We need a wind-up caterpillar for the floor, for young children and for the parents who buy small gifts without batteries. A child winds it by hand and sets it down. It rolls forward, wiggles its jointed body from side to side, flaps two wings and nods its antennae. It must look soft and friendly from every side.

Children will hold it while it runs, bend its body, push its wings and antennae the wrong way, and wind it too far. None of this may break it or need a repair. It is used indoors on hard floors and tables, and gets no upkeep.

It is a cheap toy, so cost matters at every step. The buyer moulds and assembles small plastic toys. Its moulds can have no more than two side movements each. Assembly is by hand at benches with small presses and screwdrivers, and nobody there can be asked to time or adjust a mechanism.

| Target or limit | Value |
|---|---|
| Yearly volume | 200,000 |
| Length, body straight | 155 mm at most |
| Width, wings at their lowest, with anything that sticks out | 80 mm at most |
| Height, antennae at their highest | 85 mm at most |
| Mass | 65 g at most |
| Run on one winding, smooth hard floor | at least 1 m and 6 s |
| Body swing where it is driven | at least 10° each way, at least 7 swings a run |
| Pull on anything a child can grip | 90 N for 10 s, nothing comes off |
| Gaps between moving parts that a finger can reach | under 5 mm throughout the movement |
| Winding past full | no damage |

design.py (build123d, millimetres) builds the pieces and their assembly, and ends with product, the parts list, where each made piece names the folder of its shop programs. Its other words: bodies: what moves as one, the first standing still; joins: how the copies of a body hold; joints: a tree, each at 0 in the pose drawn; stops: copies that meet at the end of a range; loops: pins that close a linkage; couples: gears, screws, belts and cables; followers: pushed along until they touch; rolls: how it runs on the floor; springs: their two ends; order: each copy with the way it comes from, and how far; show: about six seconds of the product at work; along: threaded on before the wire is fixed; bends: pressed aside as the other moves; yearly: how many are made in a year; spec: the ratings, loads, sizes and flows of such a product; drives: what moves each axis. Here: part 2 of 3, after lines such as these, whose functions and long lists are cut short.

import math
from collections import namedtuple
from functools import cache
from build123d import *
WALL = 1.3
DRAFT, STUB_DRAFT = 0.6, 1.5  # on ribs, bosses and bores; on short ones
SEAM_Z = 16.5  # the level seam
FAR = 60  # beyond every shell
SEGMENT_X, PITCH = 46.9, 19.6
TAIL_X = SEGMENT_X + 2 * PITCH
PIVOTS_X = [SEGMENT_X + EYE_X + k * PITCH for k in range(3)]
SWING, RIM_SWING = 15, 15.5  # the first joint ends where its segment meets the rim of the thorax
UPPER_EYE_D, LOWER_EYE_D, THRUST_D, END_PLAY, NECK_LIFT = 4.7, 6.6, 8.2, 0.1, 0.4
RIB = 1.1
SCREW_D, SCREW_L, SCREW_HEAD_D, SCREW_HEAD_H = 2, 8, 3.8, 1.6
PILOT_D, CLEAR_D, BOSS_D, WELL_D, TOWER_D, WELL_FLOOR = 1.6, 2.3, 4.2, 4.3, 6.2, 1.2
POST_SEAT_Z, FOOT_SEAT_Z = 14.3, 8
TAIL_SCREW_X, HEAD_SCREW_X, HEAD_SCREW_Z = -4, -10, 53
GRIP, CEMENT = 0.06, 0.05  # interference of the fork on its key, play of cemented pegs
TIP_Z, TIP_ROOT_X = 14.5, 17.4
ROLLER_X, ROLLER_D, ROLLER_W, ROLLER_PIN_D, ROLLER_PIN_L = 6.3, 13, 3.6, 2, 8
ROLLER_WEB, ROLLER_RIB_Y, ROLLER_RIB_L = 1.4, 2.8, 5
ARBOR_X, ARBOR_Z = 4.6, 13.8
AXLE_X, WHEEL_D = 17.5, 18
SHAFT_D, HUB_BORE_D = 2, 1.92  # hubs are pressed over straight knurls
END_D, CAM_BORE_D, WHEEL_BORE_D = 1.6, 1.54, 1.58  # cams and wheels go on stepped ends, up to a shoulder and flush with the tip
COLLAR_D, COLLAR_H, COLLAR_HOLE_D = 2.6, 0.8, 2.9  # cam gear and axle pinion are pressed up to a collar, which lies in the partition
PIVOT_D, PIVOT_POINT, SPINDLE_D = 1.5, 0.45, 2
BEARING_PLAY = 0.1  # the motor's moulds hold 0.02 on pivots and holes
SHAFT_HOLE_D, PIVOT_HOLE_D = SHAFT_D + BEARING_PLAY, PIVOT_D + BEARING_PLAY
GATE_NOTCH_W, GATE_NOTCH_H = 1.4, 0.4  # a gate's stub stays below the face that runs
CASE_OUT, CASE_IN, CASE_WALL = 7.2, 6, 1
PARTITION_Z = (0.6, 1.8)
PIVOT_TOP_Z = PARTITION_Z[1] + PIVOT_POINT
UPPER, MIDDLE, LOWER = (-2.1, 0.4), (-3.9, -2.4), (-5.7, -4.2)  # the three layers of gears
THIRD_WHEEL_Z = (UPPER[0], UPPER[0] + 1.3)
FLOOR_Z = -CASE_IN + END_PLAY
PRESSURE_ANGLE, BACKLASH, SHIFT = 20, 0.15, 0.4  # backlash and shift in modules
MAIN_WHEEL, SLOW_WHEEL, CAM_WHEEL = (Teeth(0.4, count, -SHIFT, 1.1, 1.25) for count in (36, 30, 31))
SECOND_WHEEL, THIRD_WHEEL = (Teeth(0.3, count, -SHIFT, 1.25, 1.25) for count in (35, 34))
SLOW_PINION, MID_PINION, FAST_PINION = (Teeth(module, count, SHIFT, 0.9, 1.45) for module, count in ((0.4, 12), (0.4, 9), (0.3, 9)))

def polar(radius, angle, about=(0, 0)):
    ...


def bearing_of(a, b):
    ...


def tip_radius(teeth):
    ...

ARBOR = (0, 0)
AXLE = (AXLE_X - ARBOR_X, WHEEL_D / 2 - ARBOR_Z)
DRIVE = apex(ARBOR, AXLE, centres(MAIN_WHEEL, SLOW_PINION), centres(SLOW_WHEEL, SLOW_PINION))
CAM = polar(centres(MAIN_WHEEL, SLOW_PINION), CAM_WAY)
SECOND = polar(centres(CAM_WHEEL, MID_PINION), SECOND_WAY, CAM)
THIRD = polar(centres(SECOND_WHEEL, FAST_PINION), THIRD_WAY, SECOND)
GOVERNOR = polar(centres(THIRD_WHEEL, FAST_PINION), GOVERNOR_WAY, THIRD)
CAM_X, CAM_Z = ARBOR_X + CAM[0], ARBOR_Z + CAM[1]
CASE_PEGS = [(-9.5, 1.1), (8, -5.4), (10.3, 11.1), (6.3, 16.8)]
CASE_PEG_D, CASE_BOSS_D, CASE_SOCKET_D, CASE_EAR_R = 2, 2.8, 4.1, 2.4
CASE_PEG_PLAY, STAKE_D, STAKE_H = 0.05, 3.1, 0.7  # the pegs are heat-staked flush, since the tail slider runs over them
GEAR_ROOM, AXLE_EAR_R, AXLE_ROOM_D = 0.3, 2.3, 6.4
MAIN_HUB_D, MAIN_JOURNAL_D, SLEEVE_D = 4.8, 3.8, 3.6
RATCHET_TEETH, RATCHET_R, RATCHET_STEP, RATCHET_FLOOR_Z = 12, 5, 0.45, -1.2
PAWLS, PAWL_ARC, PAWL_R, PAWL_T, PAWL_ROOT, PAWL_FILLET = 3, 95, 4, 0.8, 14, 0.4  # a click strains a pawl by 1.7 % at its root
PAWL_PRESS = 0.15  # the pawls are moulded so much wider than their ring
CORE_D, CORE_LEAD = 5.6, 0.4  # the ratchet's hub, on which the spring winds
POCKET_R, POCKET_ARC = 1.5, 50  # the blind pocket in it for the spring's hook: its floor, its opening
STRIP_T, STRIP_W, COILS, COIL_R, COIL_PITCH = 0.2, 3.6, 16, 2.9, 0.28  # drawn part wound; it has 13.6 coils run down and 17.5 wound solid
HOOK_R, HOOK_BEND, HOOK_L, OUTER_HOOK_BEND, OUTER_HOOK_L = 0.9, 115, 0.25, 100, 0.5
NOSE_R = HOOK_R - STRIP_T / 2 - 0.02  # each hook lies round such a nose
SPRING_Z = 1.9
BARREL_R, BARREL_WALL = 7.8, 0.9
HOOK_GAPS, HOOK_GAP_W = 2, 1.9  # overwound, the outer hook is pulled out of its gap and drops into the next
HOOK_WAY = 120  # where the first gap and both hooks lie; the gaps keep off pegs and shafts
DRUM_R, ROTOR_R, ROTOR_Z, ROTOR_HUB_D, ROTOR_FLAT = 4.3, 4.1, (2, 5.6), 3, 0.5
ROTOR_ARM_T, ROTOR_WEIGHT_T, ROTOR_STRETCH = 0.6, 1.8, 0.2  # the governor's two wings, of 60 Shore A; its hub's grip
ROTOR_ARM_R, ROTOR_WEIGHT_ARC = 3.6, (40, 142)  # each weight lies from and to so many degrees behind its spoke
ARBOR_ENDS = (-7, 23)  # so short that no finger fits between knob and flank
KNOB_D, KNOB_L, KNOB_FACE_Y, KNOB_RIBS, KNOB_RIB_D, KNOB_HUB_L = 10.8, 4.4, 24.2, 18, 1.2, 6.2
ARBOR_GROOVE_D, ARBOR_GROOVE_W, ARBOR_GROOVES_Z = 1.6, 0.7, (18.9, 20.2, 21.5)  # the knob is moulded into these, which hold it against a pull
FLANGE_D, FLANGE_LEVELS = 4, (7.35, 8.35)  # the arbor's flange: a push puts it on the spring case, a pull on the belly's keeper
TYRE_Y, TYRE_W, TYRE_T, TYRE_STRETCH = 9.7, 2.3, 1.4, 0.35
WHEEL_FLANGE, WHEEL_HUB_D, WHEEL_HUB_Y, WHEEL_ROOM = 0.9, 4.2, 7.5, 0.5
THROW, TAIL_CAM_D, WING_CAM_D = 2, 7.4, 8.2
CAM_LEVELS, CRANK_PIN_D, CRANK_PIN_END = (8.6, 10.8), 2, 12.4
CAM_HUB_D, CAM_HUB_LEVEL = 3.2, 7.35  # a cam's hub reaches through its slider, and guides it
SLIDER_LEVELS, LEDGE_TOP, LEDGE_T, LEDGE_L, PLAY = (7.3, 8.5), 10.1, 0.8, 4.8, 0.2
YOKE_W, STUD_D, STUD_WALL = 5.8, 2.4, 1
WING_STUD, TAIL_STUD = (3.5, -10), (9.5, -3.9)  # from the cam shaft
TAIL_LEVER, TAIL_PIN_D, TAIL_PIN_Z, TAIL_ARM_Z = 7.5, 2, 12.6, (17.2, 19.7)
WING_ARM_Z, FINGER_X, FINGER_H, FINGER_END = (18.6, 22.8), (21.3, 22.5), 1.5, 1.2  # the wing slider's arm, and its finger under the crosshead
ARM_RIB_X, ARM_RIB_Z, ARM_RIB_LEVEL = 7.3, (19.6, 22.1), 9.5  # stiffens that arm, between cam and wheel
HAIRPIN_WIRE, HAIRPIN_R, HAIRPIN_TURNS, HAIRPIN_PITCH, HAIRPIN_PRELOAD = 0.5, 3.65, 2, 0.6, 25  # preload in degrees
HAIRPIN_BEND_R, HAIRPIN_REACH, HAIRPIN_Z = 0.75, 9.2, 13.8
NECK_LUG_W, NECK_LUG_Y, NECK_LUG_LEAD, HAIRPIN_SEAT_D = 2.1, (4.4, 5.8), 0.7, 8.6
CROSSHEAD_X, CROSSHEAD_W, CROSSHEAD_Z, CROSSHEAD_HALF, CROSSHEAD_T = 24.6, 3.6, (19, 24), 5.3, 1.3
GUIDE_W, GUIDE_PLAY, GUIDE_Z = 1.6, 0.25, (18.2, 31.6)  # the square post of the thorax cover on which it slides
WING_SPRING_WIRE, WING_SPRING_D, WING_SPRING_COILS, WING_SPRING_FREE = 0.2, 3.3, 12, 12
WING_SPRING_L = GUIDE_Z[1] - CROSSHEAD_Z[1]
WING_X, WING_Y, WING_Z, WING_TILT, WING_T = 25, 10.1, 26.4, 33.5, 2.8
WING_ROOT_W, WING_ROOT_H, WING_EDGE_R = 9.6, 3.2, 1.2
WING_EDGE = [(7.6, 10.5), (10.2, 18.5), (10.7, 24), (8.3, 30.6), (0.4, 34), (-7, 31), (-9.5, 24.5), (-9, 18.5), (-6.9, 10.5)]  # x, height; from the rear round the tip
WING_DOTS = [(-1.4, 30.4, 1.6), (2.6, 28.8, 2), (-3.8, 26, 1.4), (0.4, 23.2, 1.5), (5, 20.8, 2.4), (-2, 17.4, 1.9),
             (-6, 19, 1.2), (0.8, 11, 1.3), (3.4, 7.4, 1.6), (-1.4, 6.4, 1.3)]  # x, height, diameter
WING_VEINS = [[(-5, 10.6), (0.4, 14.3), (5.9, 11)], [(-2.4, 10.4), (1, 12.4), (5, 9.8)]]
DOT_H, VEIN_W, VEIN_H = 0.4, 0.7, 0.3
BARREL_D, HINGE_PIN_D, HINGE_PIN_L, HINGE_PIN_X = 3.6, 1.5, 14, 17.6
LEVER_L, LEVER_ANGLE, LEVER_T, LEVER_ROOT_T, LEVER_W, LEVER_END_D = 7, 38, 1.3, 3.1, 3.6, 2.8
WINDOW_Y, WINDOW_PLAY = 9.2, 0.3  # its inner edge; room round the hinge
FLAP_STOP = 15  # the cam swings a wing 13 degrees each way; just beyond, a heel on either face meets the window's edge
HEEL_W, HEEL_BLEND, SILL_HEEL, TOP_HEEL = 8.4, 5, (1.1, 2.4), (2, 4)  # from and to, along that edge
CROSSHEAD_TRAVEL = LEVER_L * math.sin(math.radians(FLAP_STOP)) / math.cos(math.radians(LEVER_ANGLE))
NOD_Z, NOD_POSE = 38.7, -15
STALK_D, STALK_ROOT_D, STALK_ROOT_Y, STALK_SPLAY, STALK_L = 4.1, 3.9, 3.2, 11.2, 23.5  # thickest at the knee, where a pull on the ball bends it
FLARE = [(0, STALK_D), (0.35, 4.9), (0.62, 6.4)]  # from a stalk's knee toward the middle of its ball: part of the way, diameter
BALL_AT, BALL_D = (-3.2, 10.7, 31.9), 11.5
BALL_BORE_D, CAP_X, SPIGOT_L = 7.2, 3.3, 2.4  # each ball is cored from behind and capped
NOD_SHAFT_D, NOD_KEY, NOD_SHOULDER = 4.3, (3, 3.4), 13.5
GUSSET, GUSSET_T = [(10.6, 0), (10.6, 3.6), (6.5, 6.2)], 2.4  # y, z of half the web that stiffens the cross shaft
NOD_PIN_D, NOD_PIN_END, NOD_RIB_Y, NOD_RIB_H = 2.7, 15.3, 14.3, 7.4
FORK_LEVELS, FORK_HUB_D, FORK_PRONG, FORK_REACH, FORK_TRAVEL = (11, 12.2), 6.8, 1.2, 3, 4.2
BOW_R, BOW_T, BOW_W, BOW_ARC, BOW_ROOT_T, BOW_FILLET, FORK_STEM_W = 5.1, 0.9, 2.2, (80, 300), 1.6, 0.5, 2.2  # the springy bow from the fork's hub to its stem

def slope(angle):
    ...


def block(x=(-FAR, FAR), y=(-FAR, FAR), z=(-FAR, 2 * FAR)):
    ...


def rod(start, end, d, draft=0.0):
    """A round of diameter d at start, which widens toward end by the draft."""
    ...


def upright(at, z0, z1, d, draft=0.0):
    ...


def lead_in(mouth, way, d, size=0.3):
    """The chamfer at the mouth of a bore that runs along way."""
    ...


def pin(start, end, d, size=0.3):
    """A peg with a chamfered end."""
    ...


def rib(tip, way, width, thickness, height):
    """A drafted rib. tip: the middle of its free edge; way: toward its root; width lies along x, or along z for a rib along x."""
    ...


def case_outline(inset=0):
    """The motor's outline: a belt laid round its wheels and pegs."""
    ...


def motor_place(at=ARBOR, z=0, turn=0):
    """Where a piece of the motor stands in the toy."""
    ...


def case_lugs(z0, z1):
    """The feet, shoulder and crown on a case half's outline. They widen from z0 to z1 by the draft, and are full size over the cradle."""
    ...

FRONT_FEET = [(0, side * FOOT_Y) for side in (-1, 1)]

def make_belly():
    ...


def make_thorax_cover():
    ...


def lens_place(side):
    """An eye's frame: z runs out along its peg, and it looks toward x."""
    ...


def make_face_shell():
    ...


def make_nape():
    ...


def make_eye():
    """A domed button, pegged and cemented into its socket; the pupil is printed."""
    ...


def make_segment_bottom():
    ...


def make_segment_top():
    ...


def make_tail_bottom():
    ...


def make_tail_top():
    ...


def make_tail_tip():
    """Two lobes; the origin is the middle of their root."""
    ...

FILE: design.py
def make_roller():
    with BuildPart() as roller:
        Cylinder(ROLLER_D / 2, ROLLER_W)
        fillet(roller.edges().filter_by(GeomType.CIRCLE), 1.2)
        for way in (-1, 1):
            with BuildSketch(Plane.XY.offset(way * ROLLER_W / 2)):
                Circle(ROLLER_D / 2 - 1.8)
                Circle(ROLLER_PIN_D / 2 + 0.6, mode=Mode.SUBTRACT)
            extrude(amount=-way * (ROLLER_W - ROLLER_WEB) / 2, mode=Mode.SUBTRACT)
            add(pin((0, 0, 0), (0, 0, way * ROLLER_PIN_L / 2), ROLLER_PIN_D))
    return roller.part


# ================================================================ wings, antennae, knob
LEVER_WAY = 270 - WING_TILT - LEVER_ANGLE
LEVER_END = polar(LEVER_L, LEVER_WAY)  # y, z on the left wing


def make_left_wing():
    """x is the hinge, y runs up the blade, z is its underside."""
    with BuildPart() as wing:
        with BuildSketch():
            with BuildLine():
                flare = Spline((WING_ROOT_W / 2, WING_ROOT_H), *WING_EDGE, (-WING_ROOT_W / 2, WING_ROOT_H), tangents=((0.2, 1), (0.2, -1)))
                Polyline(flare @ 1, (-WING_ROOT_W / 2 + 0.6, 0), (WING_ROOT_W / 2 - 0.6, 0), flare @ 0)
            make_face()
        extrude(amount=WING_T / 2, both=True)
        fillet([e for e in wing.edges() if abs(e.center().Z) > 1 and e.center().Y > 0.1], WING_EDGE_R)
        for side in (-1, 1):
            for x, y, d in WING_DOTS:
                radius = (d**2 / 4 + DOT_H**2) / (2 * DOT_H)
                with Locations((x, y, side * (WING_T / 2 + DOT_H - radius))):
                    Sphere(radius, arc_size1=0 if side > 0 else -90, arc_size2=90 if side > 0 else 0, align=None)
        with BuildSketch():
            for vein in WING_VEINS:
                SlotArc(Edge.make_three_point_arc(*vein), VEIN_W)
        extrude(amount=WING_T / 2 + VEIN_H, both=True)
        add(rod((-WING_ROOT_W / 2, 0, 0), (WING_ROOT_W / 2, 0, 0), BARREL_D))
        with BuildSketch(Plane.YZ):  # the heels: each lies flat on its edge of the window at the end of the swing
            sill_way, top_way = 90 - WING_TILT - FLAP_STOP - LEVER_ANGLE, FLAP_STOP - WING_TILT
            sill = [polar(along, sill_way, polar(BARREL_D / 2 + WINDOW_PLAY, sill_way + 90)) for along in SILL_HEEL]
            top = [polar(along, top_way, polar(WING_Y - WINDOW_Y, top_way - 90)) for along in TOP_HEEL]
            Polygon((0, 0), *top, (HEEL_BLEND, 0.2 - WING_T / 2), (HEEL_BLEND, WING_T / 2 - 0.2), *sill[::-1], (0, WING_T / 2), align=None)
        extrude(amount=HEEL_W / 2, both=True)
        with BuildSketch(Plane.YZ):
            SlotCenterPoint((LEVER_END[0] / 2, LEVER_END[1] / 2), LEVER_END, LEVER_T)
            Polygon(polar(LEVER_ROOT_T / 2, LEVER_WAY - 90), LEVER_END, polar(LEVER_ROOT_T / 2, LEVER_WAY + 90), align=None)
            with Locations(LEVER_END):
                Circle(LEVER_END_D / 2)
        extrude(amount=LEVER_W / 2, both=True)
        add(wing_bore(), mode=Mode.SUBTRACT)
    return wing.part


def wing_bore():
    return rod((-WING_ROOT_W / 2, 0, 0), (WING_ROOT_W / 2, 0, 0), HINGE_PIN_D + PLAY)


def make_right_wing():
    return mirror(make_left_wing(), Plane.XY)


def ball_centre(side):
    return Vector(BALL_AT[0], side * BALL_AT[1], BALL_AT[2])


def ball_pocket(side):
    with BuildPart() as pocket:
        Cylinder(BALL_BORE_D / 2, BALL_D, align=(Align.CENTER, Align.CENTER, Align.MIN))
        fillet(pocket.edges().sort_by(Axis.Z)[0], BALL_BORE_D / 2 - 0.2)
    return Location(ball_centre(side) - (BALL_BORE_D / 2 - 0.5, 0, 0), (0, 90, 0)) * pocket.part


def make_antennae():
    """Both stalks on one cross shaft, which lies along y through the origin."""
    with BuildPart() as antennae:
        add(rod((0, -NOD_SHOULDER, 0), (0, FORK_LEVELS[0], 0), NOD_SHAFT_D))
        with Locations((0, FORK_LEVELS[0], 0)):
            Box(NOD_KEY[0], NOD_SHOULDER - FORK_LEVELS[0], NOD_KEY[1], align=(Align.CENTER, Align.MIN, Align.CENTER))
        with BuildSketch(Plane.YZ):
            Polygon(*GUSSET, *((-y, z) for y, z in reversed(GUSSET)), align=None)
        extrude(amount=GUSSET_T / 2, both=True)
        for side in (-1, 1):
            add(pin((0, 0, 0), (0, side * NOD_PIN_END, 0), NOD_PIN_D))
            up, out = polar(STALK_L, STALK_SPLAY)
            way, knee = Vector(0, side * out, up), Vector(0, side * (STALK_ROOT_Y + out), up)
            add(Solid.make_cone(STALK_ROOT_D / 2, STALK_D / 2, STALK_L, Plane(origin=(0, side * STALK_ROOT_Y, 0), x_dir=(1, 0, 0), z_dir=way)))
            for part, d in FLARE:
                with BuildSketch(Plane(origin=knee + (ball_centre(side) - knee) * part, x_dir=(1, 0, 0), z_dir=way)):
                    Circle(d / 2)
            loft()
            with Locations(Location(ball_centre(side), (0, 90, 0))):
                Sphere(BALL_D / 2, arc_size2=math.degrees(math.asin(2 * CAP_X / BALL_D)), align=None)
            add(ball_pocket(side), mode=Mode.SUBTRACT)
            add(rod(ball_centre(side) + (CAP_X, 0, 0), ball_centre(side) + (BALL_D, 0, 0), 2 * math.sqrt(BALL_D**2 / 4 - CAP_X**2) + PLAY), mode=Mode.SUBTRACT)
    return antennae.part


def make_antenna_cap():
    """Closes the back of a ball, whose middle is the origin."""
    with BuildPart() as cap:
        Sphere(BALL_D / 2)
        split(bisect_by=Plane.XY.offset(CAP_X))
        add(pin((0, 0, CAP_X), (0, 0, CAP_X - SPIGOT_L), BALL_BORE_D - CEMENT))
        add(upright((0, 0), 0, CAP_X + 0.4, BALL_BORE_D - 2 * RIB, -1), mode=Mode.SUBTRACT)
    return cap.part


def make_knob():
    """Its face lies on z = 0, its hub points to -z."""
    with BuildPart() as knob:
        with BuildSketch(Plane.XY.offset(-KNOB_L)):
            Circle(KNOB_D / 2 - 0.4)
            with PolarLocations((KNOB_D - KNOB_RIB_D) / 2, KNOB_RIBS):
                Circle(KNOB_RIB_D / 2)
        extrude(amount=KNOB_L, taper=1)
        add(upright((0, 0), 0, -KNOB_L, KNOB_D - 1.6, 45), mode=Mode.INTERSECT)
        add(upright((0, 0), -KNOB_L, -WALL, KNOB_D - 3.2, -1), mode=Mode.SUBTRACT)
        add(upright((0, 0), -KNOB_HUB_L, -WALL, WHEEL_HUB_D, 5))
        add(Pos(0, 0, -KNOB_FACE_Y) * make_arbor(), mode=Mode.SUBTRACT)
    return knob.part


# ================================================================ spring motor
@cache
def gear_outline(teeth):
    """Involute teeth, the first on +x."""
    pitch = teeth.module * teeth.count / 2
    base, root, tip = pitch * math.cos(math.radians(PRESSURE_ANGLE)), pitch - teeth.module * (teeth.dedendum - teeth.shift), tip_radius(teeth)

    def flank(radius):
        angle = math.acos(min(base / radius, 1))
        at_pitch = (math.pi / 2 + 2 * teeth.shift * slope(PRESSURE_ANGLE) - BACKLASH / 2) / teeth.count
        return math.degrees(at_pitch + slope(PRESSURE_ANGLE) - math.radians(PRESSURE_ANGLE) - math.tan(angle) + angle)

    start, step, edges = max(base, root), 360 / teeth.count, []
    for k in range(teeth.count):
        sides = [[polar(r, k * step + side * flank(r)) for r in (root, start, (start + tip) / 2, tip)] for side in (-1, 1)]
        for foot, *curve in sides:
            edges += [Edge.make_three_point_arc(*curve)] + ([Edge.make_line(foot, curve[0])] if start > root else [])
        edges += [Edge.make_line(sides[0][-1], sides[1][-1]), Edge.make_line(sides[1][0], polar(root, (k + 1) * step - flank(root)))]
    return Face(Wire(edges))


def toothed(teeth, z0, z1):
    return Solid.extrude(Pos(0, 0, z0) * gear_outline(teeth), (0, 0, z1 - z0))


def pivots(top=PIVOT_TOP_Z):
    """A moulded spindle with a pivot at each end; the upper one is pointed, and finds its hole in the partition."""
    return [upright((0, 0), FLOOR_Z, UPPER[1] + END_PLAY, SPINDLE_D), pin((0, 0, -3), (0, 0, -CASE_OUT + END_PLAY), PIVOT_D, 0.2), pin((0, 0, -3), (0, 0, top), PIVOT_D, PIVOT_POINT)]


def gate_notch(z, way=1):
    """The notch in a sleeve's end at z, on whose floor the piece is gated."""
    return block((0, SLEEVE_D), (-GATE_NOTCH_W / 2, GATE_NOTCH_W / 2), (z, z + way * GATE_NOTCH_H))


def shaft_bore(z0, z1, d=HUB_BORE_D):
    return [upright((0, 0), z0, z1, d), lead_in((0, 0, z0), (0, 0, 1), d, 0.2), lead_in((0, 0, z1), (0, 0, -1), d, 0.2)]


def end_bore(z0, z1, d):
    """A bore for a shaft's stepped end; its lead-in at z0 leaves a land for the shoulder."""
    return [upright((0, 0), z0, z1, d), lead_in((0, 0, z0), (0, 0, 1), d, 0.1)]


def make_main_gear():
    with BuildPart() as gear:
        add(toothed(MAIN_WHEEL, *UPPER))
        add([upright((0, 0), FLOOR_Z, UPPER[0], MAIN_HUB_D, DRAFT), pin((0, 0, FLOOR_Z), (0, 0, -CASE_OUT), MAIN_JOURNAL_D, 0.2)])
        with BuildSketch(Plane.XY.offset(RATCHET_FLOOR_Z)):  # ratchet ring
            step = 360 / RATCHET_TEETH
            with BuildLine():
                for k in range(RATCHET_TEETH):
                    ramp = ThreePointArc(*(polar(RATCHET_R + RATCHET_STEP * t, (k + t) * step) for t in (0, 0.5, 1)))
                    Line(ramp @ 1, polar(RATCHET_R, (k + 1) * step))
            make_face()
        extrude(amount=UPPER[1] - RATCHET_FLOOR_Z, mode=Mode.SUBTRACT)
        add([*shaft_bore(-CASE_OUT, RATCHET_FLOOR_Z, SHAFT_HOLE_D), gate_notch(-CASE_OUT)], mode=Mode.SUBTRACT)
    return gear.part


def make_ratchet():
    """Three springy pawls on the hub that carries the mainspring's inner end."""
    bottom = RATCHET_FLOOR_Z + END_PLAY
    with BuildPart() as ratchet:
        with BuildSketch(Plane.XY.offset(bottom)):
            with BuildLine():
                root, outer, rise = -PAWL_ARC - PAWL_ROOT, PAWL_R + PAWL_T, -14
                ramp = [polar(RATCHET_R + RATCHET_STEP * (1 + a * RATCHET_TEETH / 360) + PAWL_PRESS, a) for a in (rise, -0.3)]
                Polyline(polar(PAWL_R, -PAWL_ARC), polar(1.5, -PAWL_ARC + 10), polar(1.5, root - 10), polar(outer, root))
                ThreePointArc(polar(outer, root), polar(outer, -60), polar(outer, rise - 10))
                Polyline(polar(outer, rise - 10), *ramp, polar(PAWL_R + 0.3, -0.3), polar(PAWL_R, rise))
                ThreePointArc(polar(PAWL_R, rise), polar(PAWL_R, -60), polar(PAWL_R, -PAWL_ARC))
            pawl = make_face(mode=Mode.PRIVATE).face()
            pawl = pawl.fillet_2d(PAWL_FILLET, pawl.vertices().sort_by_distance(polar(PAWL_R, -PAWL_ARC))[:1])
            with PolarLocations(0, PAWLS):
                add(pawl)
            Circle(CORE_D / 2)
        extrude(amount=UPPER[1] - bottom)
        add(upright((0, 0), bottom, CASE_IN, 2 * RATCHET_R - 0.1, 45), mode=Mode.INTERSECT)  # the chamfer that leads the pawls into their ring
        top, nose = CASE_IN - END_PLAY, (COIL_R - HOOK_R, 0)
        add(upright((0, 0), UPPER[1], top, CORE_D, -DRAFT))
        chamfer(ratchet.edges().sort_by(Axis.Z)[-1], CORE_LEAD)
        with BuildSketch(Plane.XY.offset(SPRING_Z - END_PLAY)):  # pocket for the spring's hook; the wall that drives it is a round nose
            with BuildLine():
                wall = CenterArc(nose, NOSE_R, 0, -HOOK_BEND)
                Polyline(wall @ 1, polar(HOOK_L + 0.1, 270 - HOOK_BEND, tuple(wall @ 1)), polar(POCKET_R, -POCKET_ARC), polar(CORE_D, -POCKET_ARC), (CORE_D, 0), wall @ 0)
            make_face()
        extrude(amount=CASE_IN, mode=Mode.SUBTRACT)
        add([upright((0, 0), bottom, CASE_IN, HUB_BORE_D), lead_in((0, 0, top), (0, 0, -1), HUB_BORE_D, 0.2), Rot(0, 0, 180) * gate_notch(bottom)], mode=Mode.SUBTRACT)
    return ratchet.part


def make_cam_gear():
    with BuildPart() as gear:
        add([toothed(CAM_WHEEL, *MIDDLE), toothed(SLOW_PINION, MIDDLE[1], UPPER[1] + END_PLAY), upright((0, 0), FLOOR_Z, MIDDLE[0], SLEEVE_D)])
        add([*shaft_bore(FLOOR_Z, UPPER[1] + END_PLAY), gate_notch(FLOOR_Z)], mode=Mode.SUBTRACT)
    return gear.part


def make_drive_gear():
    with BuildPart() as gear:
        add([toothed(SLOW_WHEEL, *LOWER), toothed(SLOW_PINION, LOWER[1], UPPER[1]), *pivots()])
    return gear.part


def make_axle_pinion():
    with BuildPart() as gear:
        add([toothed(SLOW_PINION, FLOOR_Z, LOWER[1] + 0.3), upright((0, 0), UPPER[1] + END_PLAY, FLOOR_Z, SLEEVE_D, DRAFT)])
        add([*shaft_bore(FLOOR_Z, UPPER[1] + END_PLAY), gate_notch(UPPER[1] + END_PLAY, -1)], mode=Mode.SUBTRACT)
    return gear.part


def make_second_gear():
    with BuildPart() as gear:
        add([toothed(SECOND_WHEEL, *LOWER), toothed(MID_PINION, LOWER[1], MIDDLE[1]), *pivots()])
    return gear.part


def make_third_gear():
    with BuildPart() as gear:
        add([toothed(THIRD_WHEEL, *THIRD_WHEEL_Z), toothed(FAST_PINION, LOWER[0], THIRD_WHEEL_Z[0]), *pivots()])
    return gear.part


def make_governor_pinion():
    with BuildPart() as gear:
        add([toothed(FAST_PINION, UPPER[0] - END_PLAY, UPPER[1]), *pivots(ROTOR_Z[1] - PLAY)])
        add(block(x=(ROTOR_FLAT, 2), z=(ROTOR_Z[0], FAR)), mode=Mode.SUBTRACT)
    return gear.part


def make_governor_rotor():
    """Two soft wings with heavy tips: they spread with speed and rub in the drum. They trail their roots, so that they can't wedge."""
    with BuildPart() as rotor:
        with BuildSketch():
            Circle(ROTOR_HUB_D / 2)
            for turn in (0, 180):
                (first, last), weight_r = ROTOR_WEIGHT_ARC, ROTOR_R - ROTOR_WEIGHT_T / 2
                SlotCenterPoint(polar((ROTOR_ARM_R + 1) / 2, turn), polar(ROTOR_ARM_R, turn), ROTOR_ARM_T)
                SlotArc(Edge.make_three_point_arc(*(polar(ROTOR_ARM_R, turn - a) for a in (0, first / 2, first))), ROTOR_ARM_T)
                SlotArc(Edge.make_three_point_arc(*(polar(weight_r, turn - a) for a in (first, (first + last) / 2, last))), ROTOR_WEIGHT_T)
        extrude(amount=ROTOR_Z[1] - ROTOR_Z[0])
        add(upright((0, 0), 0, FAR, PIVOT_D - ROTOR_STRETCH) & block(x=(-2, ROTOR_FLAT)), mode=Mode.SUBTRACT)
    return rotor.part


def holes(places, d):
    with BuildSketch() as sketch:
        with Locations(*places):
            Circle(d / 2)
    return sketch.sketch


def guide_stud(stud, way):
    """A slider runs on this stud and on its cam's hub."""
    at = CAM[0] + stud[0], CAM[1] + stud[1]
    return pin((*at, way * CASE_OUT), (*at, way * SLIDER_LEVELS[1]), STUD_D, 0.2)


def stake_head(at):
    """A peg's staked head, and the countersink that it fills."""
    return upright(at, CASE_OUT - STAKE_H, CASE_OUT, CASE_PEG_D, math.degrees(math.atan2((STAKE_D - CASE_PEG_D) / 2, STAKE_H)))


def make_gear_case():
    depth = PARTITION_Z[0] + CASE_IN
    with BuildPart() as case:
        extrude(Pos(0, 0, PARTITION_Z[0]) * case_outline(), amount=PARTITION_Z[0] + CASE_OUT, dir=(0, 0, -1), taper=DRAFT)
        add(case_lugs(-CASE_OUT, PARTITION_Z[0]))
        extrude(Pos(0, 0, PARTITION_Z[0]) * case_outline(CASE_WALL), amount=depth, dir=(0, 0, -1), taper=DRAFT, mode=Mode.SUBTRACT)
        add(upright(AXLE, -CASE_IN, PARTITION_Z[0], AXLE_ROOM_D, DRAFT), mode=Mode.SUBTRACT)
        for at in CASE_PEGS:
            add([upright(at, PARTITION_Z[0], -CASE_IN, CASE_BOSS_D, DRAFT), upright(at, 0, CASE_OUT, CASE_PEG_D), stake_head(at)])
        add(guide_stud(WING_STUD, -1))
        for places, d in (([ARBOR], MAIN_JOURNAL_D + BEARING_PLAY), ([CAM, AXLE], SHAFT_HOLE_D), ([DRIVE, SECOND, THIRD, GOVERNOR], PIVOT_HOLE_D)):
            extrude(holes(places, d), amount=-10, mode=Mode.SUBTRACT)
            add([lead_in((*at, -CASE_IN), (0, 0, -1), d, 0.2) for at in places], mode=Mode.SUBTRACT)
    return case.part


def make_partition():
    """It carries the spring's barrel and the governor's drum, so that spring and rotor are fitted in the open."""
    (bottom, top), chambers = PARTITION_Z, [(ARBOR, BARREL_R), (GOVERNOR, DRUM_R)]
    with BuildPart() as plate:
        extrude(Pos(0, 0, bottom) * case_outline(), amount=top - bottom, dir=(0, 0, 1))
        add([upright(at, CASE_IN, top, 2 * (radius + BARREL_WALL), DRAFT) for at, radius in chambers])
        add([upright(at, CASE_IN, top, CASE_SOCKET_D, DRAFT) for at in CASE_PEGS])
        add([upright(at, top, CASE_IN, 2 * radius, DRAFT) for at, radius in chambers], mode=Mode.SUBTRACT)
        for k in range(HOOK_GAPS):
            turn = Rot(0, 0, HOOK_WAY + k * 360 / HOOK_GAPS)
            add(turn * rib((BARREL_R + BARREL_WALL / 2, HOOK_GAP_W / 2, top), (0, 0, 1), 2 * BARREL_WALL, HOOK_GAP_W, CASE_IN), mode=Mode.SUBTRACT)
            add(turn * upright(OUTER_NOSE, top, CASE_IN, 2 * NOSE_R, -DRAFT))
        for places, d in (([ARBOR], CORE_D + 2 * PLAY), ([DRIVE, SECOND, THIRD, GOVERNOR], PIVOT_HOLE_D), (CASE_PEGS, CASE_PEG_D + CASE_PEG_PLAY)):
            extrude(holes(places, d), amount=10, mode=Mode.SUBTRACT)
            add([lead_in((*at, bottom), (0, 0, 1), d, 0.2) for at in places], mode=Mode.SUBTRACT)
        extrude(holes([CAM, AXLE], COLLAR_HOLE_D), amount=top, mode=Mode.SUBTRACT)
        add(upright(CAM, top, CASE_IN, SHAFT_D + 2 * PLAY, DRAFT), mode=Mode.SUBTRACT)  # the barrel's wall gives room to the cam shaft
    return plate.part


def make_spring_case():
    """The half that shuts barrel and drum, and bears the three steel shafts."""
    with BuildPart() as case:
        extrude(Pos(0, 0, CASE_IN) * case_outline(), amount=CASE_OUT - CASE_IN, dir=(0, 0, 1))
        add([*case_lugs(CASE_OUT, CASE_IN), guide_stud(TAIL_STUD, 1)])
        for places, d in (([ARBOR, CAM, AXLE], SHAFT_HOLE_D), (CASE_PEGS, CASE_PEG_D + 2 * CASE_PEG_PLAY)):
            extrude(holes(places, d), amount=10, mode=Mode.SUBTRACT)
            add([lead_in((*at, CASE_IN), (0, 0, 1), d, 0.2) for at in places], mode=Mode.SUBTRACT)
        add([stake_head(at) for at in CASE_PEGS], mode=Mode.SUBTRACT)
    return case.part


OUTER_R = BARREL_R - STRIP_T / 2
HALF_COILS = [COIL_R + k * COIL_PITCH / 2 for k in range(2 * COILS - 1)]
HALF_COILS.append((HALF_COILS[-1] + OUTER_R) / 2)  # the last swings out to the barrel's wall
SPRING_HEADING, OUTER_NOSE = 90 - HOOK_BEND, (OUTER_R + HOOK_R, 0)
SPRING_START = polar(-HOOK_L, SPRING_HEADING, polar(HOOK_R, -HOOK_BEND, (COIL_R - HOOK_R, 0)))
SPRING_END = polar(OUTER_HOOK_L, 90 - OUTER_HOOK_BEND, polar(HOOK_R, 180 - OUTER_HOOK_BEND, OUTER_NOSE))
# The strip from its inner end: (length, 0) is a straight, (radius, degrees) a bend to the left.
SPRING_PATH = [(HOOK_L, 0), (HOOK_R, HOOK_BEND), *((radius, 180) for radius in HALF_COILS), (HOOK_R, -OUTER_HOOK_BEND), (OUTER_HOOK_L, 0)]


def make_mainspring():
    with BuildPart() as spring:
        with BuildSketch():
            with BuildLine():
                ends = []
                for side in (-1, 1):
                    here, heading = polar(side * STRIP_T / 2, SPRING_HEADING + 90, SPRING_START), SPRING_HEADING
                    ends.append(here)
                    for size, bend in SPRING_PATH:
                        if bend:
                            left = math.copysign(1, bend)
                            radius = size - left * side * STRIP_T / 2
                            centre = polar(radius, heading + left * 90, here)
                            curve = CenterArc(centre, radius, heading - left * 90, bend)
                        else:
                            curve = Line(here, polar(size, heading, here))
                        here, heading = tuple(curve @ 1)[:2], heading + bend
                    ends.append(here)
                Line(ends[0], ends[2])
                Line(ends[1], ends[3])
            make_face()
        extrude(amount=STRIP_W / 2, both=True)
    return spring.part


def shaft_profile(ends, d, steps=()):
    """r, z of a headed wire with chamfered ends; steps: the corners that lie between them."""
    (z0, z1), r = ends, d / 2
    return [(0, z0), (r - 0.3, z0), (r, z0 + 0.3), *steps, (r, z1 - 0.3), (r - 0.3, z1), (0, z1)]


def stepped_profile(shoulder, tip):
    """The cam shaft or the axle: a collar for its gear, and a shoulder near each end."""
    seat, r = UPPER[1] + END_PLAY, SHAFT_D / 2
    collar = [(r, seat), (COLLAR_D / 2, seat), (COLLAR_D / 2, seat + COLLAR_H - 0.3), (r, seat + COLLAR_H)]
    return shaft_profile((-tip, tip), END_D, [(END_D / 2, -shoulder), (r, -shoulder), *collar, (r, shoulder), (END_D / 2, shoulder)])


ARBOR_PROFILE = shaft_profile(ARBOR_ENDS, SHAFT_D, [(SHAFT_D / 2, FLANGE_LEVELS[0]), *((FLANGE_D / 2, z) for z in FLANGE_LEVELS), (SHAFT_D / 2, FLANGE_LEVELS[1])])
CAM_SHAFT_PROFILE = stepped_profile(CAM_HUB_LEVEL, CAM_LEVELS[1])
AXLE_PROFILE = stepped_profile(WHEEL_HUB_Y, TYRE_Y + TYRE_W)
HINGE_PIN_PROFILE = shaft_profile((0, HINGE_PIN_L), HINGE_PIN_D)


def shaft(profile):
    # Straight knurls are rolled where it is pressed into plastic, and are drawn smooth
    with BuildPart() as wire:
        with BuildSketch(Plane.XZ):
            Polygon(*profile, align=None)
        revolve(axis=Axis.Z)
    return wire.part


def make_arbor():
    with BuildPart() as arbor:
        add(shaft(ARBOR_PROFILE))
        for z in ARBOR_GROOVES_Z:
            with BuildSketch(Plane.XY.offset(z)):
                Circle(SHAFT_D)
                Circle(ARBOR_GROOVE_D / 2, mode=Mode.SUBTRACT)
            extrude(amount=ARBOR_GROOVE_W, mode=Mode.SUBTRACT)
    return arbor.part


def make_cam_shaft():
    return shaft(CAM_SHAFT_PROFILE)


def make_axle():
    return shaft(AXLE_PROFILE)


def make_hinge_pin():
    return shaft(HINGE_PIN_PROFILE)


def make_wheel():
    """z = 0 is the flange against which the tyre sits."""
    rim_d, hub_end = WHEEL_D - 2 * TYRE_T, WHEEL_HUB_Y - TYRE_Y
    with BuildPart() as wheel:
        add([pin((0, 0, 0), (0, 0, TYRE_W), rim_d), upright((0, 0), -WHEEL_FLANGE, 0, rim_d + 1.2)])
        add(upright((0, 0), WALL - WHEEL_FLANGE, TYRE_W, rim_d - 2 * WALL, 1), mode=Mode.SUBTRACT)
        add(upright((0, 0), hub_end, TYRE_W, WHEEL_HUB_D))
        add(end_bore(hub_end, TYRE_W, WHEEL_BORE_D), mode=Mode.SUBTRACT)
    return wheel.part


def make_tyre():
    with BuildPart() as tyre:
        with BuildSketch():
            Circle(WHEEL_D / 2)
        extrude(amount=TYRE_W)
        fillet(tyre.edges().filter_by(GeomType.CIRCLE), 0.5)
        add(upright((0, 0), 0, TYRE_W, WHEEL_D - 2 * TYRE_T - TYRE_STRETCH), mode=Mode.SUBTRACT)
    return tyre.part


# ================================================================ cams and sliders
def eccentric(d):
    """Its throw lies on +x. Wings and body needn't keep step, so it may go on at any angle."""
    top, hub_end = CAM_LEVELS[1] - CAM_LEVELS[0], CAM_HUB_LEVEL - CAM_LEVELS[0]
    with BuildPart() as cam:
        add([pin((THROW, 0, top), (THROW, 0, 0), d, 0.4), pin((0, 0, top), (0, 0, hub_end), CAM_HUB_D, 0.2)])
        add(end_bore(hub_end, top, CAM_BORE_D), mode=Mode.SUBTRACT)
    return cam.part


def make_tail_cam():
    return eccentric(TAIL_CAM_D)

def make_wing_cam():
    """It also carries the crank pin for the antennae."""
    with BuildPart() as cam:
        add(eccentric(WING_CAM_D))
        add(pin((THROW, 0, 1), (THROW, 0, CRANK_PIN_END - CAM_LEVELS[0]), CRANK_PIN_D, 0.2))
    return cam.part


def yoke(cam_d, stud, turn):
    """A slider's plate, before its two guide slots are cut; it slides along the direction turn. The origin is the cam shaft."""
    with BuildSketch() as plate:
        RectangleRounded(cam_d + PLAY + 2 * LEDGE_T, YOKE_W, 0.3, rotation=turn)
        with Locations(stud):
            SlotCenterToCenter(2 * THROW + PLAY, STUD_D + PLAY + 2 * STUD_WALL, rotation=turn)
    return plate.sketch


def guide_slots(stud, turn):
    with BuildSketch() as slots:
        SlotCenterToCenter(2 * THROW + PLAY / 2, CAM_HUB_D + PLAY, rotation=turn)
        with Locations(stud):
            SlotCenterToCenter(2 * THROW + PLAY / 2, STUD_D + PLAY, rotation=turn)
    return slots.sketch


def ledges(cam_d, turn):
    """The two faces between which the eccentric turns."""
    with BuildSketch() as faces:
        with PolarLocations((cam_d + PLAY + LEDGE_T) / 2, 2, start_angle=turn):
            RectangleRounded(LEDGE_T, LEDGE_L, 0.3)
    return faces.sketch


def make_tail_slider():
    """Runs fore and aft on the knob side; its pin swings the first segment through the tail spring."""
    pin_x, (low, high) = PIVOTS_X[0] - CAM_X, (z - CAM_Z for z in TAIL_ARM_Z)
    with BuildPart() as slider:
        with BuildSketch(Plane.XY.offset(SLIDER_LEVELS[0])):
            add(yoke(TAIL_CAM_D, TAIL_STUD, 0))
            Polygon((0, -2), (TAIL_STUD[0] - 3, low), (pin_x, low), (pin_x, high), (TAIL_STUD[0] + 2, high), (TAIL_STUD[0] - 1, TAIL_STUD[1] + 2), (4.5, 1.5), align=None)
            add(guide_slots(TAIL_STUD, 0), mode=Mode.SUBTRACT)
        extrude(amount=SLIDER_LEVELS[1] - SLIDER_LEVELS[0])
        extrude(Pos(0, 0, SLIDER_LEVELS[1]) * ledges(TAIL_CAM_D, 0), amount=LEDGE_TOP - SLIDER_LEVELS[1])
        add(block((pin_x - 3, pin_x + TAIL_PIN_D / 2 + 0.1), (low, high), (TAIL_LEVER - TAIL_PIN_D / 2 - 0.1, SLIDER_LEVELS[1] + 0.1)))
        add(pin((pin_x, low, TAIL_LEVER), (pin_x, TAIL_PIN_Z - CAM_Z, TAIL_LEVER), TAIL_PIN_D, 0.6))
    return slider.part


# The tail spring's legs cross, so that spreading them winds its coil up. Each leaves the coil by a bend about its knee.
HAIRPIN_LEG_X = (NECK_LUG_W + HAIRPIN_WIRE) / 2
HAIRPIN_LAP = math.degrees(math.asin((HAIRPIN_LEG_X - HAIRPIN_BEND_R) / (HAIRPIN_R + HAIRPIN_BEND_R)))
HAIRPIN_KNEE = polar(HAIRPIN_R + HAIRPIN_BEND_R, HAIRPIN_LAP - 90)
HAIRPIN_COIL = 360 * HAIRPIN_TURNS + 2 * HAIRPIN_LAP
HAIRPIN_RISE = HAIRPIN_PITCH * HAIRPIN_COIL / 360


def make_tail_spring():
    """Its coil stands round z; both legs point to -y, the lower one at z = 0.

    It is wound left-handed: the lower leg lies behind the slider's pin, where its push tilts that pin down between the legs.
    """
    (x, y), tip = HAIRPIN_KNEE, (HAIRPIN_LEG_X, -HAIRPIN_REACH, 0)
    with BuildPart() as spring:
        with BuildLine() as path:
            Line(tip, (HAIRPIN_LEG_X, y))
            CenterArc((x, y), HAIRPIN_BEND_R, 0, 90 + HAIRPIN_LAP)
            add(Rot(0, 0, HAIRPIN_LAP - 90) * Edge.make_helix(HAIRPIN_PITCH, HAIRPIN_RISE, HAIRPIN_R, lefthand=True))
            CenterArc((-x, y, HAIRPIN_RISE), HAIRPIN_BEND_R, 90 - HAIRPIN_LAP, 90 + HAIRPIN_LAP)
            Line((-HAIRPIN_LEG_X, y, HAIRPIN_RISE), (-HAIRPIN_LEG_X, -HAIRPIN_REACH, HAIRPIN_RISE))
        with BuildSketch(Plane(origin=tip, z_dir=(0, 1, 0))):
            Circle(HAIRPIN_WIRE / 2)
        sweep(path=path.wire())
    return spring.part


LEVER_AT = polar(LEVER_L, 180 + LEVER_ANGLE, (WING_Y, WING_Z))  # y, z of the right wing's lever end


def make_wing_slider():
    """Runs up and down on the far side; its finger reaches across behind the motor and lifts the crosshead."""
    (x0, x1), (low, high), (rib_low, rib_top) = (x - CAM_X for x in FINGER_X), (z - CAM_Z for z in WING_ARM_Z), (z - CAM_Z for z in ARM_RIB_Z)
    with BuildPart() as slider:
        with BuildSketch(Plane.XY.offset(-SLIDER_LEVELS[1])):
            add(yoke(WING_CAM_D, WING_STUD, 90))
            Polygon((0, -4), (WING_STUD[0] - 2, WING_STUD[1] + 1), (WING_STUD[0] + 2, WING_STUD[1] + 2), (WING_STUD[0] + 5, low), (x1 + PLAY, low), (x1 + PLAY, high + PLAY),
                    (x0 - PLAY, high + PLAY), (x0 - 1, rib_top), (ARM_RIB_X, rib_top), (2.5, 1.5), align=None)
            add(guide_slots(WING_STUD, 90), mode=Mode.SUBTRACT)
        extrude(amount=SLIDER_LEVELS[1] - SLIDER_LEVELS[0])
        extrude(Pos(0, 0, -LEDGE_TOP) * ledges(WING_CAM_D, 90), amount=LEDGE_TOP - SLIDER_LEVELS[1])
        add(block((ARM_RIB_X, x0), (rib_low, rib_top), (-ARM_RIB_LEVEL, -SLIDER_LEVELS[1])))
        add(rib(((x0 + x1) / 2, high - FINGER_H / 2, FINGER_END), (0, 0, -1), x1 - x0, FINGER_H, FINGER_END + SLIDER_LEVELS[0]))
    return slider.part


def arm_face(y):
    """The height of the crosshead's slanted face, which lies on a lever's end."""
    touch = polar(LEVER_END_D / 2, 90 + LEVER_ANGLE, LEVER_AT)
    return touch[1] + (y - touch[0]) * slope(LEVER_ANGLE)


def make_crosshead():
    """A sleeve on the guide post, with a slanted arm over each wing's lever and a nose over the slider's finger."""
    (low, high), half_w = CROSSHEAD_Z, CROSSHEAD_W / 2
    root, lip = ((y, arm_face(y)) for y in (half_w, CROSSHEAD_HALF))
    back = (CROSSHEAD_HALF - (lip[1] + CROSSHEAD_T - high) / slope(LEVER_ANGLE), high)
    with BuildPart() as crosshead:
        with BuildSketch(Plane.YZ):
            Polygon((0, low), (half_w, low), root, lip, (CROSSHEAD_HALF, lip[1] + CROSSHEAD_T), back, (0, high), align=None)
            mirror(about=Plane.YZ)
        extrude(amount=half_w, both=True)
        add(block((FINGER_X[0] - PLAY - CROSSHEAD_X, 0), (-FINGER_END, FINGER_END), (WING_ARM_Z[1] + 2 * FINGER_END * slope(DRAFT), high)))
        add(rib((0, 0, low), (0, 0, 1), GUIDE_W + GUIDE_PLAY, GUIDE_W + GUIDE_PLAY, high - low), mode=Mode.SUBTRACT)
    return crosshead.part


def make_wing_spring():
    with BuildPart() as spring:
        with BuildSketch():
            Circle(WING_SPRING_D / 2)
            Circle(WING_SPRING_D / 2 - WING_SPRING_WIRE, mode=Mode.SUBTRACT)
        extrude(amount=WING_SPRING_L)
    return spring.part


def make_antenna_fork():
    """Sits on the key of the antennae's shaft and straddles the crank pin. Its bow gives way when they are pushed, until the stalks meet the ends of their slots."""
    x, y, half_w = CAM_X + THROW, CAM_Z - NOD_Z, (CRANK_PIN_D + PLAY) / 2 + FORK_PRONG
    root, end = BOW_ARC
    with BuildPart() as fork:
        with BuildSketch():
            SlotArc(Edge.make_line(polar(BOW_R + (FORK_STEM_W - BOW_T) / 2, end), (x, y + FORK_TRAVEL)), FORK_STEM_W)
            with Locations((x, y - FORK_REACH)):
                Rectangle(2 * half_w, FORK_REACH + FORK_TRAVEL, align=(Align.CENTER, Align.MIN))
            with Locations((x, y + FORK_TRAVEL)):
                Circle(half_w)
            with Locations((x, y)):
                SlotCenterToCenter(2 * FORK_TRAVEL, CRANK_PIN_D + PLAY, rotation=90, mode=Mode.SUBTRACT)
            with Locations((x, y - FORK_REACH - 0.6)):
                RegularPolygon(2.1, 4, mode=Mode.SUBTRACT)
        extrude(amount=FORK_LEVELS[0] - FORK_LEVELS[1])
        with BuildSketch() as bow:
            SlotArc(Edge.make_three_point_arc(*(polar(BOW_R, angle) for angle in (root, (root + end) / 2, end))), BOW_T)
            with Locations(polar(BOW_R + (FORK_STEM_W - BOW_T) / 2, end)):
                Circle(FORK_STEM_W / 2)
            SlotCenterPoint(polar(BOW_R / 2, root), polar(BOW_R - (BOW_ROOT_T - BOW_T) / 2, root), BOW_ROOT_T)
            Circle(FORK_HUB_D / 2)
            fillet(bow.vertices().sort_by_distance(polar(BOW_R - BOW_T, root + 10))[:2], BOW_FILLET)
        extrude(amount=-BOW_W)
        add(upright((0, 0), 0, FORK_LEVELS[0] - NOD_SHOULDER, FORK_HUB_D))
        with BuildSketch():
            Rectangle(NOD_KEY[0] - GRIP, NOD_KEY[1] - GRIP, rotation=-NOD_POSE)
        extrude(amount=-5, mode=Mode.SUBTRACT)
    return fork.part


# ================================================================ bought
def make_screw():
    """Tapping screw 2 x 8 for plastics, pan head with cross recess."""
    with BuildPart() as screw:
        add(upright((0, 0), 0, SCREW_HEAD_H, SCREW_HEAD_D))
        fillet(screw.edges().sort_by(Axis.Z)[-1], 0.7)
        add([upright((0, 0), 0, 1.6 - SCREW_L, SCREW_D), upright((0, 0), -SCREW_L, 1.6 - SCREW_L, 0.4, 26.5)])
        with BuildSketch(Plane.XY.offset(SCREW_HEAD_H)):
            Rectangle(2, 0.5)
            Rectangle(0.5, 2)
        extrude(amount=-1, mode=Mode.SUBTRACT)
    return screw.part


def meshing(driver_at, driver_turn, wheel, at, pinion):
    """The angle at which a pinion's gaps meet a wheel's teeth."""
    line = bearing_of(driver_at, at)
    return line + 180 + 180 / pinion.count - (driver_turn - line) * wheel.count / pinion.count


CAM_TURN = meshing(ARBOR, 0, MAIN_WHEEL, CAM, SLOW_PINION)
DRIVE_TURN = meshing(ARBOR, 0, MAIN_WHEEL, DRIVE, SLOW_PINION)
AXLE_TURN = meshing(DRIVE, DRIVE_TURN, SLOW_WHEEL, AXLE, SLOW_PINION)
SECOND_TURN = meshing(CAM, CAM_TURN, CAM_WHEEL, SECOND, MID_PINION)
THIRD_TURN = meshing(SECOND, SECOND_TURN, SECOND_WHEEL, THIRD, FAST_PINION)
GOVERNOR_TURN = meshing(THIRD, THIRD_TURN, THIRD_WHEEL, GOVERNOR, FAST_PINION)

if __name__ == "__main__":
    segment_top, segment_bottom, wheel, tyre = make_segment_top(), make_segment_bottom(), make_wheel(), make_tyre()
    eye, cap, screw, hinge_pin = make_eye(), make_antenna_cap(), make_screw(), make_hinge_pin()
    assembly = Compound(children=[
        Location() * make_belly(),  # Belly-1
        Location() * make_thorax_cover(),  # Thorax cover-1
        Location() * make_face_shell(),  # Face-1
        Location() * make_nape(),  # Nape-1
        *[lens_place(side) * eye for side in (-1, 1)],  # Eye
        Location((0, 0, NOD_Z), (0, NOD_POSE, 0)) * make_antennae(),  # Antennae-1
        *[Location((0, 0, NOD_Z), (0, NOD_POSE, 0)) * Location(ball_centre(side), (0, 90, 0)) * cap for side in (-1, 1)],  # Antenna cap
        Location((0, FORK_LEVELS[0], NOD_Z), (90, 0, 0)) * make_antenna_fork(),  # Antenna fork-1
        Location((WING_X, -WING_Y, WING_Z), (90 + WING_TILT, 0, 0)) * make_left_wing(),  # Left wing-1
        Location((WING_X, WING_Y, WING_Z), (90 - WING_TILT, 0, 0)) * make_right_wing(),  # Right wing-1
        *[Location((HINGE_PIN_X, side * WING_Y, WING_Z), (0, 90, 0)) * hinge_pin for side in (-1, 1)],  # Hinge pin
        *[Location((SEGMENT_X + k * PITCH, 0, 0)) * segment_bottom for k in range(2)],  # Segment bottom
        *[Location((SEGMENT_X + k * PITCH, 0, 0)) * segment_top for k in range(2)],  # Segment top
        Location((TAIL_X, 0, 0)) * make_tail_bottom(),  # Tail bottom-1
        Location((TAIL_X, 0, 0)) * make_tail_top(),  # Tail top-1
        Location((TAIL_X + TIP_ROOT_X, 0, TIP_Z)) * make_tail_tip(),  # Tail tip-1
        Location((TAIL_X + ROLLER_X, 0, ROLLER_D / 2), (90, 0, 0)) * make_roller(),  # Roller-1
        motor_place() * make_gear_case(),  # Gear case-1
        motor_place() * make_partition(),  # Partition-1
        motor_place() * make_spring_case(),  # Spring case-1
        motor_place(z=SPRING_Z + STRIP_W / 2, turn=HOOK_WAY) * make_mainspring(),  # Mainspring-1
        motor_place() * make_arbor(),  # Arbor-1
        motor_place(turn=HOOK_WAY) * make_ratchet(),  # Ratchet-1
        motor_place(z=KNOB_FACE_Y) * make_knob(),  # Knob-1
        motor_place() * make_main_gear(),  # Main gear-1
        motor_place(CAM) * make_cam_shaft(),  # Cam shaft-1
        motor_place(CAM, turn=CAM_TURN) * make_cam_gear(),  # Cam gear-1
        motor_place(DRIVE, turn=DRIVE_TURN) * make_drive_gear(),  # Drive gear-1
        motor_place(AXLE) * make_axle(),  # Axle-1
        motor_place(AXLE, turn=AXLE_TURN) * make_axle_pinion(),  # Axle pinion-1
        motor_place(SECOND, turn=SECOND_TURN) * make_second_gear(),  # Second gear-1
        motor_place(THIRD, turn=THIRD_TURN) * make_third_gear(),  # Third gear-1
        motor_place(GOVERNOR, turn=GOVERNOR_TURN) * make_governor_pinion(),  # Governor pinion-1
        motor_place(GOVERNOR, ROTOR_Z[0], GOVERNOR_TURN) * make_governor_rotor(),  # Governor rotor-1
        motor_place(CAM, CAM_LEVELS[0], 90) * make_tail_cam(),  # Tail cam-1
        Location((CAM_X, CAM_LEVELS[0], CAM_Z), (-90, 0, 0)) * make_wing_cam(),  # Wing cam-1
        motor_place(CAM) * make_tail_slider(),  # Tail slider-1
        motor_place(CAM) * make_wing_slider(),  # Wing slider-1
        Location((PIVOTS_X[0], 0, HAIRPIN_Z)) * make_tail_spring(),  # Tail spring-1
        Location((CROSSHEAD_X, 0, 0)) * make_crosshead(),  # Crosshead-1
        Location((CROSSHEAD_X, 0, CROSSHEAD_Z[1])) * make_wing_spring(),  # Wing spring-1
        *[Location((AXLE_X, side * TYRE_Y, WHEEL_D / 2), (-side * 90, 0, 0)) * wheel for side in (-1, 1)],  # Wheel
        *[Location((AXLE_X, side * TYRE_Y, WHEEL_D / 2), (-side * 90, 0, 0)) * tyre for side in (-1, 1)],  # Tyre
        *[Location((*at, FOOT_SEAT_Z), (180, 0, 0)) * screw for at in FRONT_FEET],  # Screw
        *[Location((x, 0, POST_SEAT_Z), (180, 0, 0)) * screw for x in (*PIVOTS_X, TAIL_X + TAIL_SCREW_X)],  # Screw
        Location((HEAD_SCREW_X + WELL_FLOOR, 0, HEAD_SCREW_Z), (0, 90, 0)) * screw,  # Screw-7
    ])

TURQUOISE, PINK, YELLOW, NATURAL = "#4cbccb plastic", "#dd6688 plastic", "#eede28 plastic", "#eeeae0 plastic"
ACETAL, NYLON, WIRE, HARD_WIRE = "acetal (POM)", "PA6", "cold-heading steel C10C", "bolt steel 23MnB4"
MADE = {
    ("ABS", TURQUOISE): ["Belly", "Thorax cover", "Face", "Nape", "Tail bottom", "Tail top", "Knob", "Wheel"],
    ("ABS", PINK): ["Segment bottom", "Segment top"],
    ("ABS", YELLOW): ["Tail tip"],
    ("TPU", YELLOW): ["Antennae", "Antenna cap", "Left wing", "Right wing"],  # about 70 Shore D: they fold when they are pulled hard
    ("ABS", "white plastic"): ["Eye"],
    (ACETAL, NATURAL): ["Gear case", "Partition", "Spring case", "Main gear", "Axle pinion", "Second gear", "Governor pinion",
                        "Tail slider", "Wing slider", "Antenna fork", "Roller"],
    (NYLON, NATURAL): ["Ratchet", "Cam gear", "Drive gear", "Third gear", "Tail cam", "Wing cam", "Crosshead"],
    ("TPE", "black rubber"): ["Tyre", "Governor rotor"],
    (WIRE, "nickel"): ["Cam shaft", "Axle", "Hinge pin"],
    (HARD_WIRE, "nickel"): ["Arbor"],
    ("spring steel", "steel"): ["Mainspring", "Tail spring", "Wing spring"],
}
PIECES = {name: {"folder": name.lower().replace(" ", "_"), "material": material, "finish": finish} for (material, finish), names in MADE.items() for name in names}
PIECES["Mainspring"]["flexible"] = PIECES["Tail spring"]["flexible"] = True
PIECES["Ratchet"]["flexible"] = True  # only its three pawls bend
PIECES["Gear case"]["set"] = True
PIECES["Screw"] = {"bought": "TAPPING 2x8"}

ALONG, ACROSS, UP = [1, 0, 0], [0, -1, 0], [0, 0, 1]
KNOB_SIDE, FAR_SIDE, DOWN, FORWARD = ACROSS, [0, 1, 0], [0, 0, -1], [-1, 0, 0]
CAM_Y = (CAM_LEVELS[0] + LEDGE_TOP) / 2
BEHIND_BALLS = [polar(1, -NOD_POSE)[0], 0, polar(1, -NOD_POSE)[1]]


def in_toy(at, z=0):
    return [ARBOR_X + at[0], -z, ARBOR_Z + at[1]]


def strip_end(at):
    return in_toy(polar(math.hypot(*at), bearing_of(ARBOR, at) + HOOK_WAY), SPRING_Z + STRIP_W / 2)


def spindle(name, at, on="thorax"):
    return {"name": name, "type": "hinge", "on": on, "moves": name, "at": in_toy(at), "axis": ACROSS}


def geared(follows, drive, wheel, pinion, between):
    return {"follows": follows, "drive": drive, "ratio": -wheel.count / pinion.count, "between": between}


def put(copies, way=None, travel=40):
    return {"put": copies.split(", ")} | ({"from": way, "travel": travel} if way else {})


def wing_way(side):
    out, up = polar(1, LEVER_ANGLE)
    return [0, side * out, up]


CAM_RATIO = MAIN_WHEEL.count / SLOW_PINION.count
WIGGLE = [{"move": {"motor": k * 90 / CAM_RATIO, "second joint": (0, -12, 0, 12)[k % 4], "tail joint": (-12, 0, 12, 0)[k % 4]}, "seconds": 0.25, "steady": True} for k in range(1, 21)]

product = {
    "name": "Wind-up wiggling caterpillar",
    "yearly": 200000,
    "pieces": PIECES,
    "bodies": {
        "thorax": ["Belly-1"],
        "motor": ["Main gear-1"],
        "knob": ["Arbor-1", "Ratchet-1", "Knob-1"],
        "cam shaft": ["Cam shaft-1", "Cam gear-1", "Tail cam-1", "Wing cam-1"],
        "drive gear": ["Drive gear-1"],
        "axle": ["Axle-1", "Axle pinion-1", "Wheel-1", "Wheel-2", "Tyre-1", "Tyre-2"],
        "second gear": ["Second gear-1"],
        "third gear": ["Third gear-1"],
        "governor": ["Governor pinion-1", "Governor rotor-1"],
        "tail slider": ["Tail slider-1"],
        "wing slider": ["Wing slider-1"],
        "crosshead": ["Crosshead-1"],
        "left wing": ["Left wing-1"],
        "right wing": ["Right wing-1"],
        "antennae": ["Antennae-1", "Antenna cap-1", "Antenna cap-2", "Antenna fork-1"],
        "first segment": ["Segment bottom-1", "Segment top-1", "Screw-4", "Tail spring-1"],
        "second segment": ["Segment bottom-2", "Segment top-2", "Screw-5"],
        "tail": ["Tail bottom-1", "Tail top-1", "Tail tip-1", "Screw-6"],
        "roller": ["Roller-1"],
    },
    # Hubs and pins are pressed over knurls, tyres and rotor are stretched on, and the fork is keyed and shut in by the head.
    "joins": [[a, b, "press"] for a, b in (
        ("Ratchet-1", "Arbor-1"), ("Cam gear-1", "Cam shaft-1"), ("Tail cam-1", "Cam shaft-1"), ("Wing cam-1", "Cam shaft-1"),
        ("Axle pinion-1", "Axle-1"), ("Wheel-1", "Axle-1"), ("Wheel-2", "Axle-1"), ("Tyre-1", "Wheel-1"), ("Tyre-2", "Wheel-2"),
        ("Governor rotor-1", "Governor pinion-1"), ("Antenna fork-1", "Antennae-1"), ("Hinge pin-1", "Thorax cover-1"), ("Hinge pin-2", "Thorax cover-1"))
    ] + [[f"{small}-{k}", large, "glue"] for small, large in (("Eye", "Face-1"), ("Antenna cap", "Antennae-1")) for k in (1, 2)]
    + [["Gear case-1", "Spring case-1", "stake"], ["Knob-1", "Arbor-1", "overmould"]],
    "joints": [
        spindle("motor", ARBOR),
        spindle("knob", ARBOR, on="motor"),  # it turns on the main gear clockwise only, and the pawls lock the other way
        spindle("cam shaft", CAM), spindle("drive gear", DRIVE), spindle("axle", AXLE), spindle("second gear", SECOND), spindle("third gear", THIRD),
        spindle("governor", GOVERNOR),  # its wings spread by 0.2 to the drum as it runs, and are drawn at rest
        {"name": "tail slider", "type": "slide", "on": "thorax", "moves": "tail slider", "at": in_toy(CAM, SLIDER_LEVELS[0]), "axis": ALONG, "range": [-THROW, THROW]},
        {"name": "wing slider", "type": "slide", "on": "thorax", "moves": "wing slider", "at": in_toy(CAM, -SLIDER_LEVELS[0]), "axis": UP, "range": [-THROW, THROW]},
        {"name": "crosshead", "type": "slide", "on": "thorax", "moves": "crosshead", "at": [CROSSHEAD_X, 0, sum(CROSSHEAD_Z) / 2], "axis": UP, "range": [-CROSSHEAD_TRAVEL, CROSSHEAD_TRAVEL]},
        {"name": "left wing", "type": "hinge", "on": "thorax", "moves": "left wing", "at": [WING_X, -WING_Y, WING_Z], "axis": ALONG, "range": [-FLAP_STOP, FLAP_STOP]},
        {"name": "right wing", "type": "hinge", "on": "thorax", "moves": "right wing", "at": [WING_X, WING_Y, WING_Z], "axis": FORWARD, "range": [-FLAP_STOP, FLAP_STOP]},
        {"name": "antennae", "type": "hinge", "on": "thorax", "moves": "antennae", "at": [0, 0, NOD_Z], "axis": FAR_SIDE, "range": [0, 16]},
        {"name": "first joint", "type": "hinge", "on": "thorax", "moves": "first segment", "at": [PIVOTS_X[0], 0, SEAM_Z], "axis": UP, "range": [-RIM_SWING, RIM_SWING]},
        {"name": "second joint", "type": "hinge", "on": "first segment", "moves": "second segment", "at": [PIVOTS_X[1], 0, SEAM_Z], "axis": UP, "range": [-SWING, SWING]},
        {"name": "tail joint", "type": "hinge", "on": "second segment", "moves": "tail", "at": [PIVOTS_X[2], 0, SEAM_Z], "axis": UP, "range": [-SWING, SWING]},
        {"name": "roller", "type": "hinge", "on": "tail", "moves": "roller", "at": [TAIL_X + ROLLER_X, 0, ROLLER_D / 2], "axis": ACROSS},
    ],
    "stops": [{"joint": joint, "at": way * end, "between": pair} for way in (-1, 1) for joint, end, pair in (
        ("first joint", RIM_SWING, ["Segment bottom-1", "Belly-1"]), ("second joint", SWING, ["Segment top-2", "Segment top-1"]),
        ("tail joint", SWING, ["Tail top-1", "Segment top-2"]),
        ("left wing", FLAP_STOP, ["Left wing-1", "Thorax cover-1"]), ("right wing", FLAP_STOP, ["Right wing-1", "Thorax cover-1"]))],
    "couples": [
        geared("cam shaft", "motor", MAIN_WHEEL, SLOW_PINION, ["Cam gear-1", "Main gear-1"]),
        geared("drive gear", "motor", MAIN_WHEEL, SLOW_PINION, ["Drive gear-1", "Main gear-1"]),
        geared("axle", "drive gear", SLOW_WHEEL, SLOW_PINION, ["Axle pinion-1", "Drive gear-1"]),
        geared("second gear", "cam shaft", CAM_WHEEL, MID_PINION, ["Second gear-1", "Cam gear-1"]),
        geared("third gear", "second gear", SECOND_WHEEL, FAST_PINION, ["Third gear-1", "Second gear-1"]),
        geared("governor", "third gear", THIRD_WHEEL, FAST_PINION, ["Governor pinion-1", "Third gear-1"]),
    ],
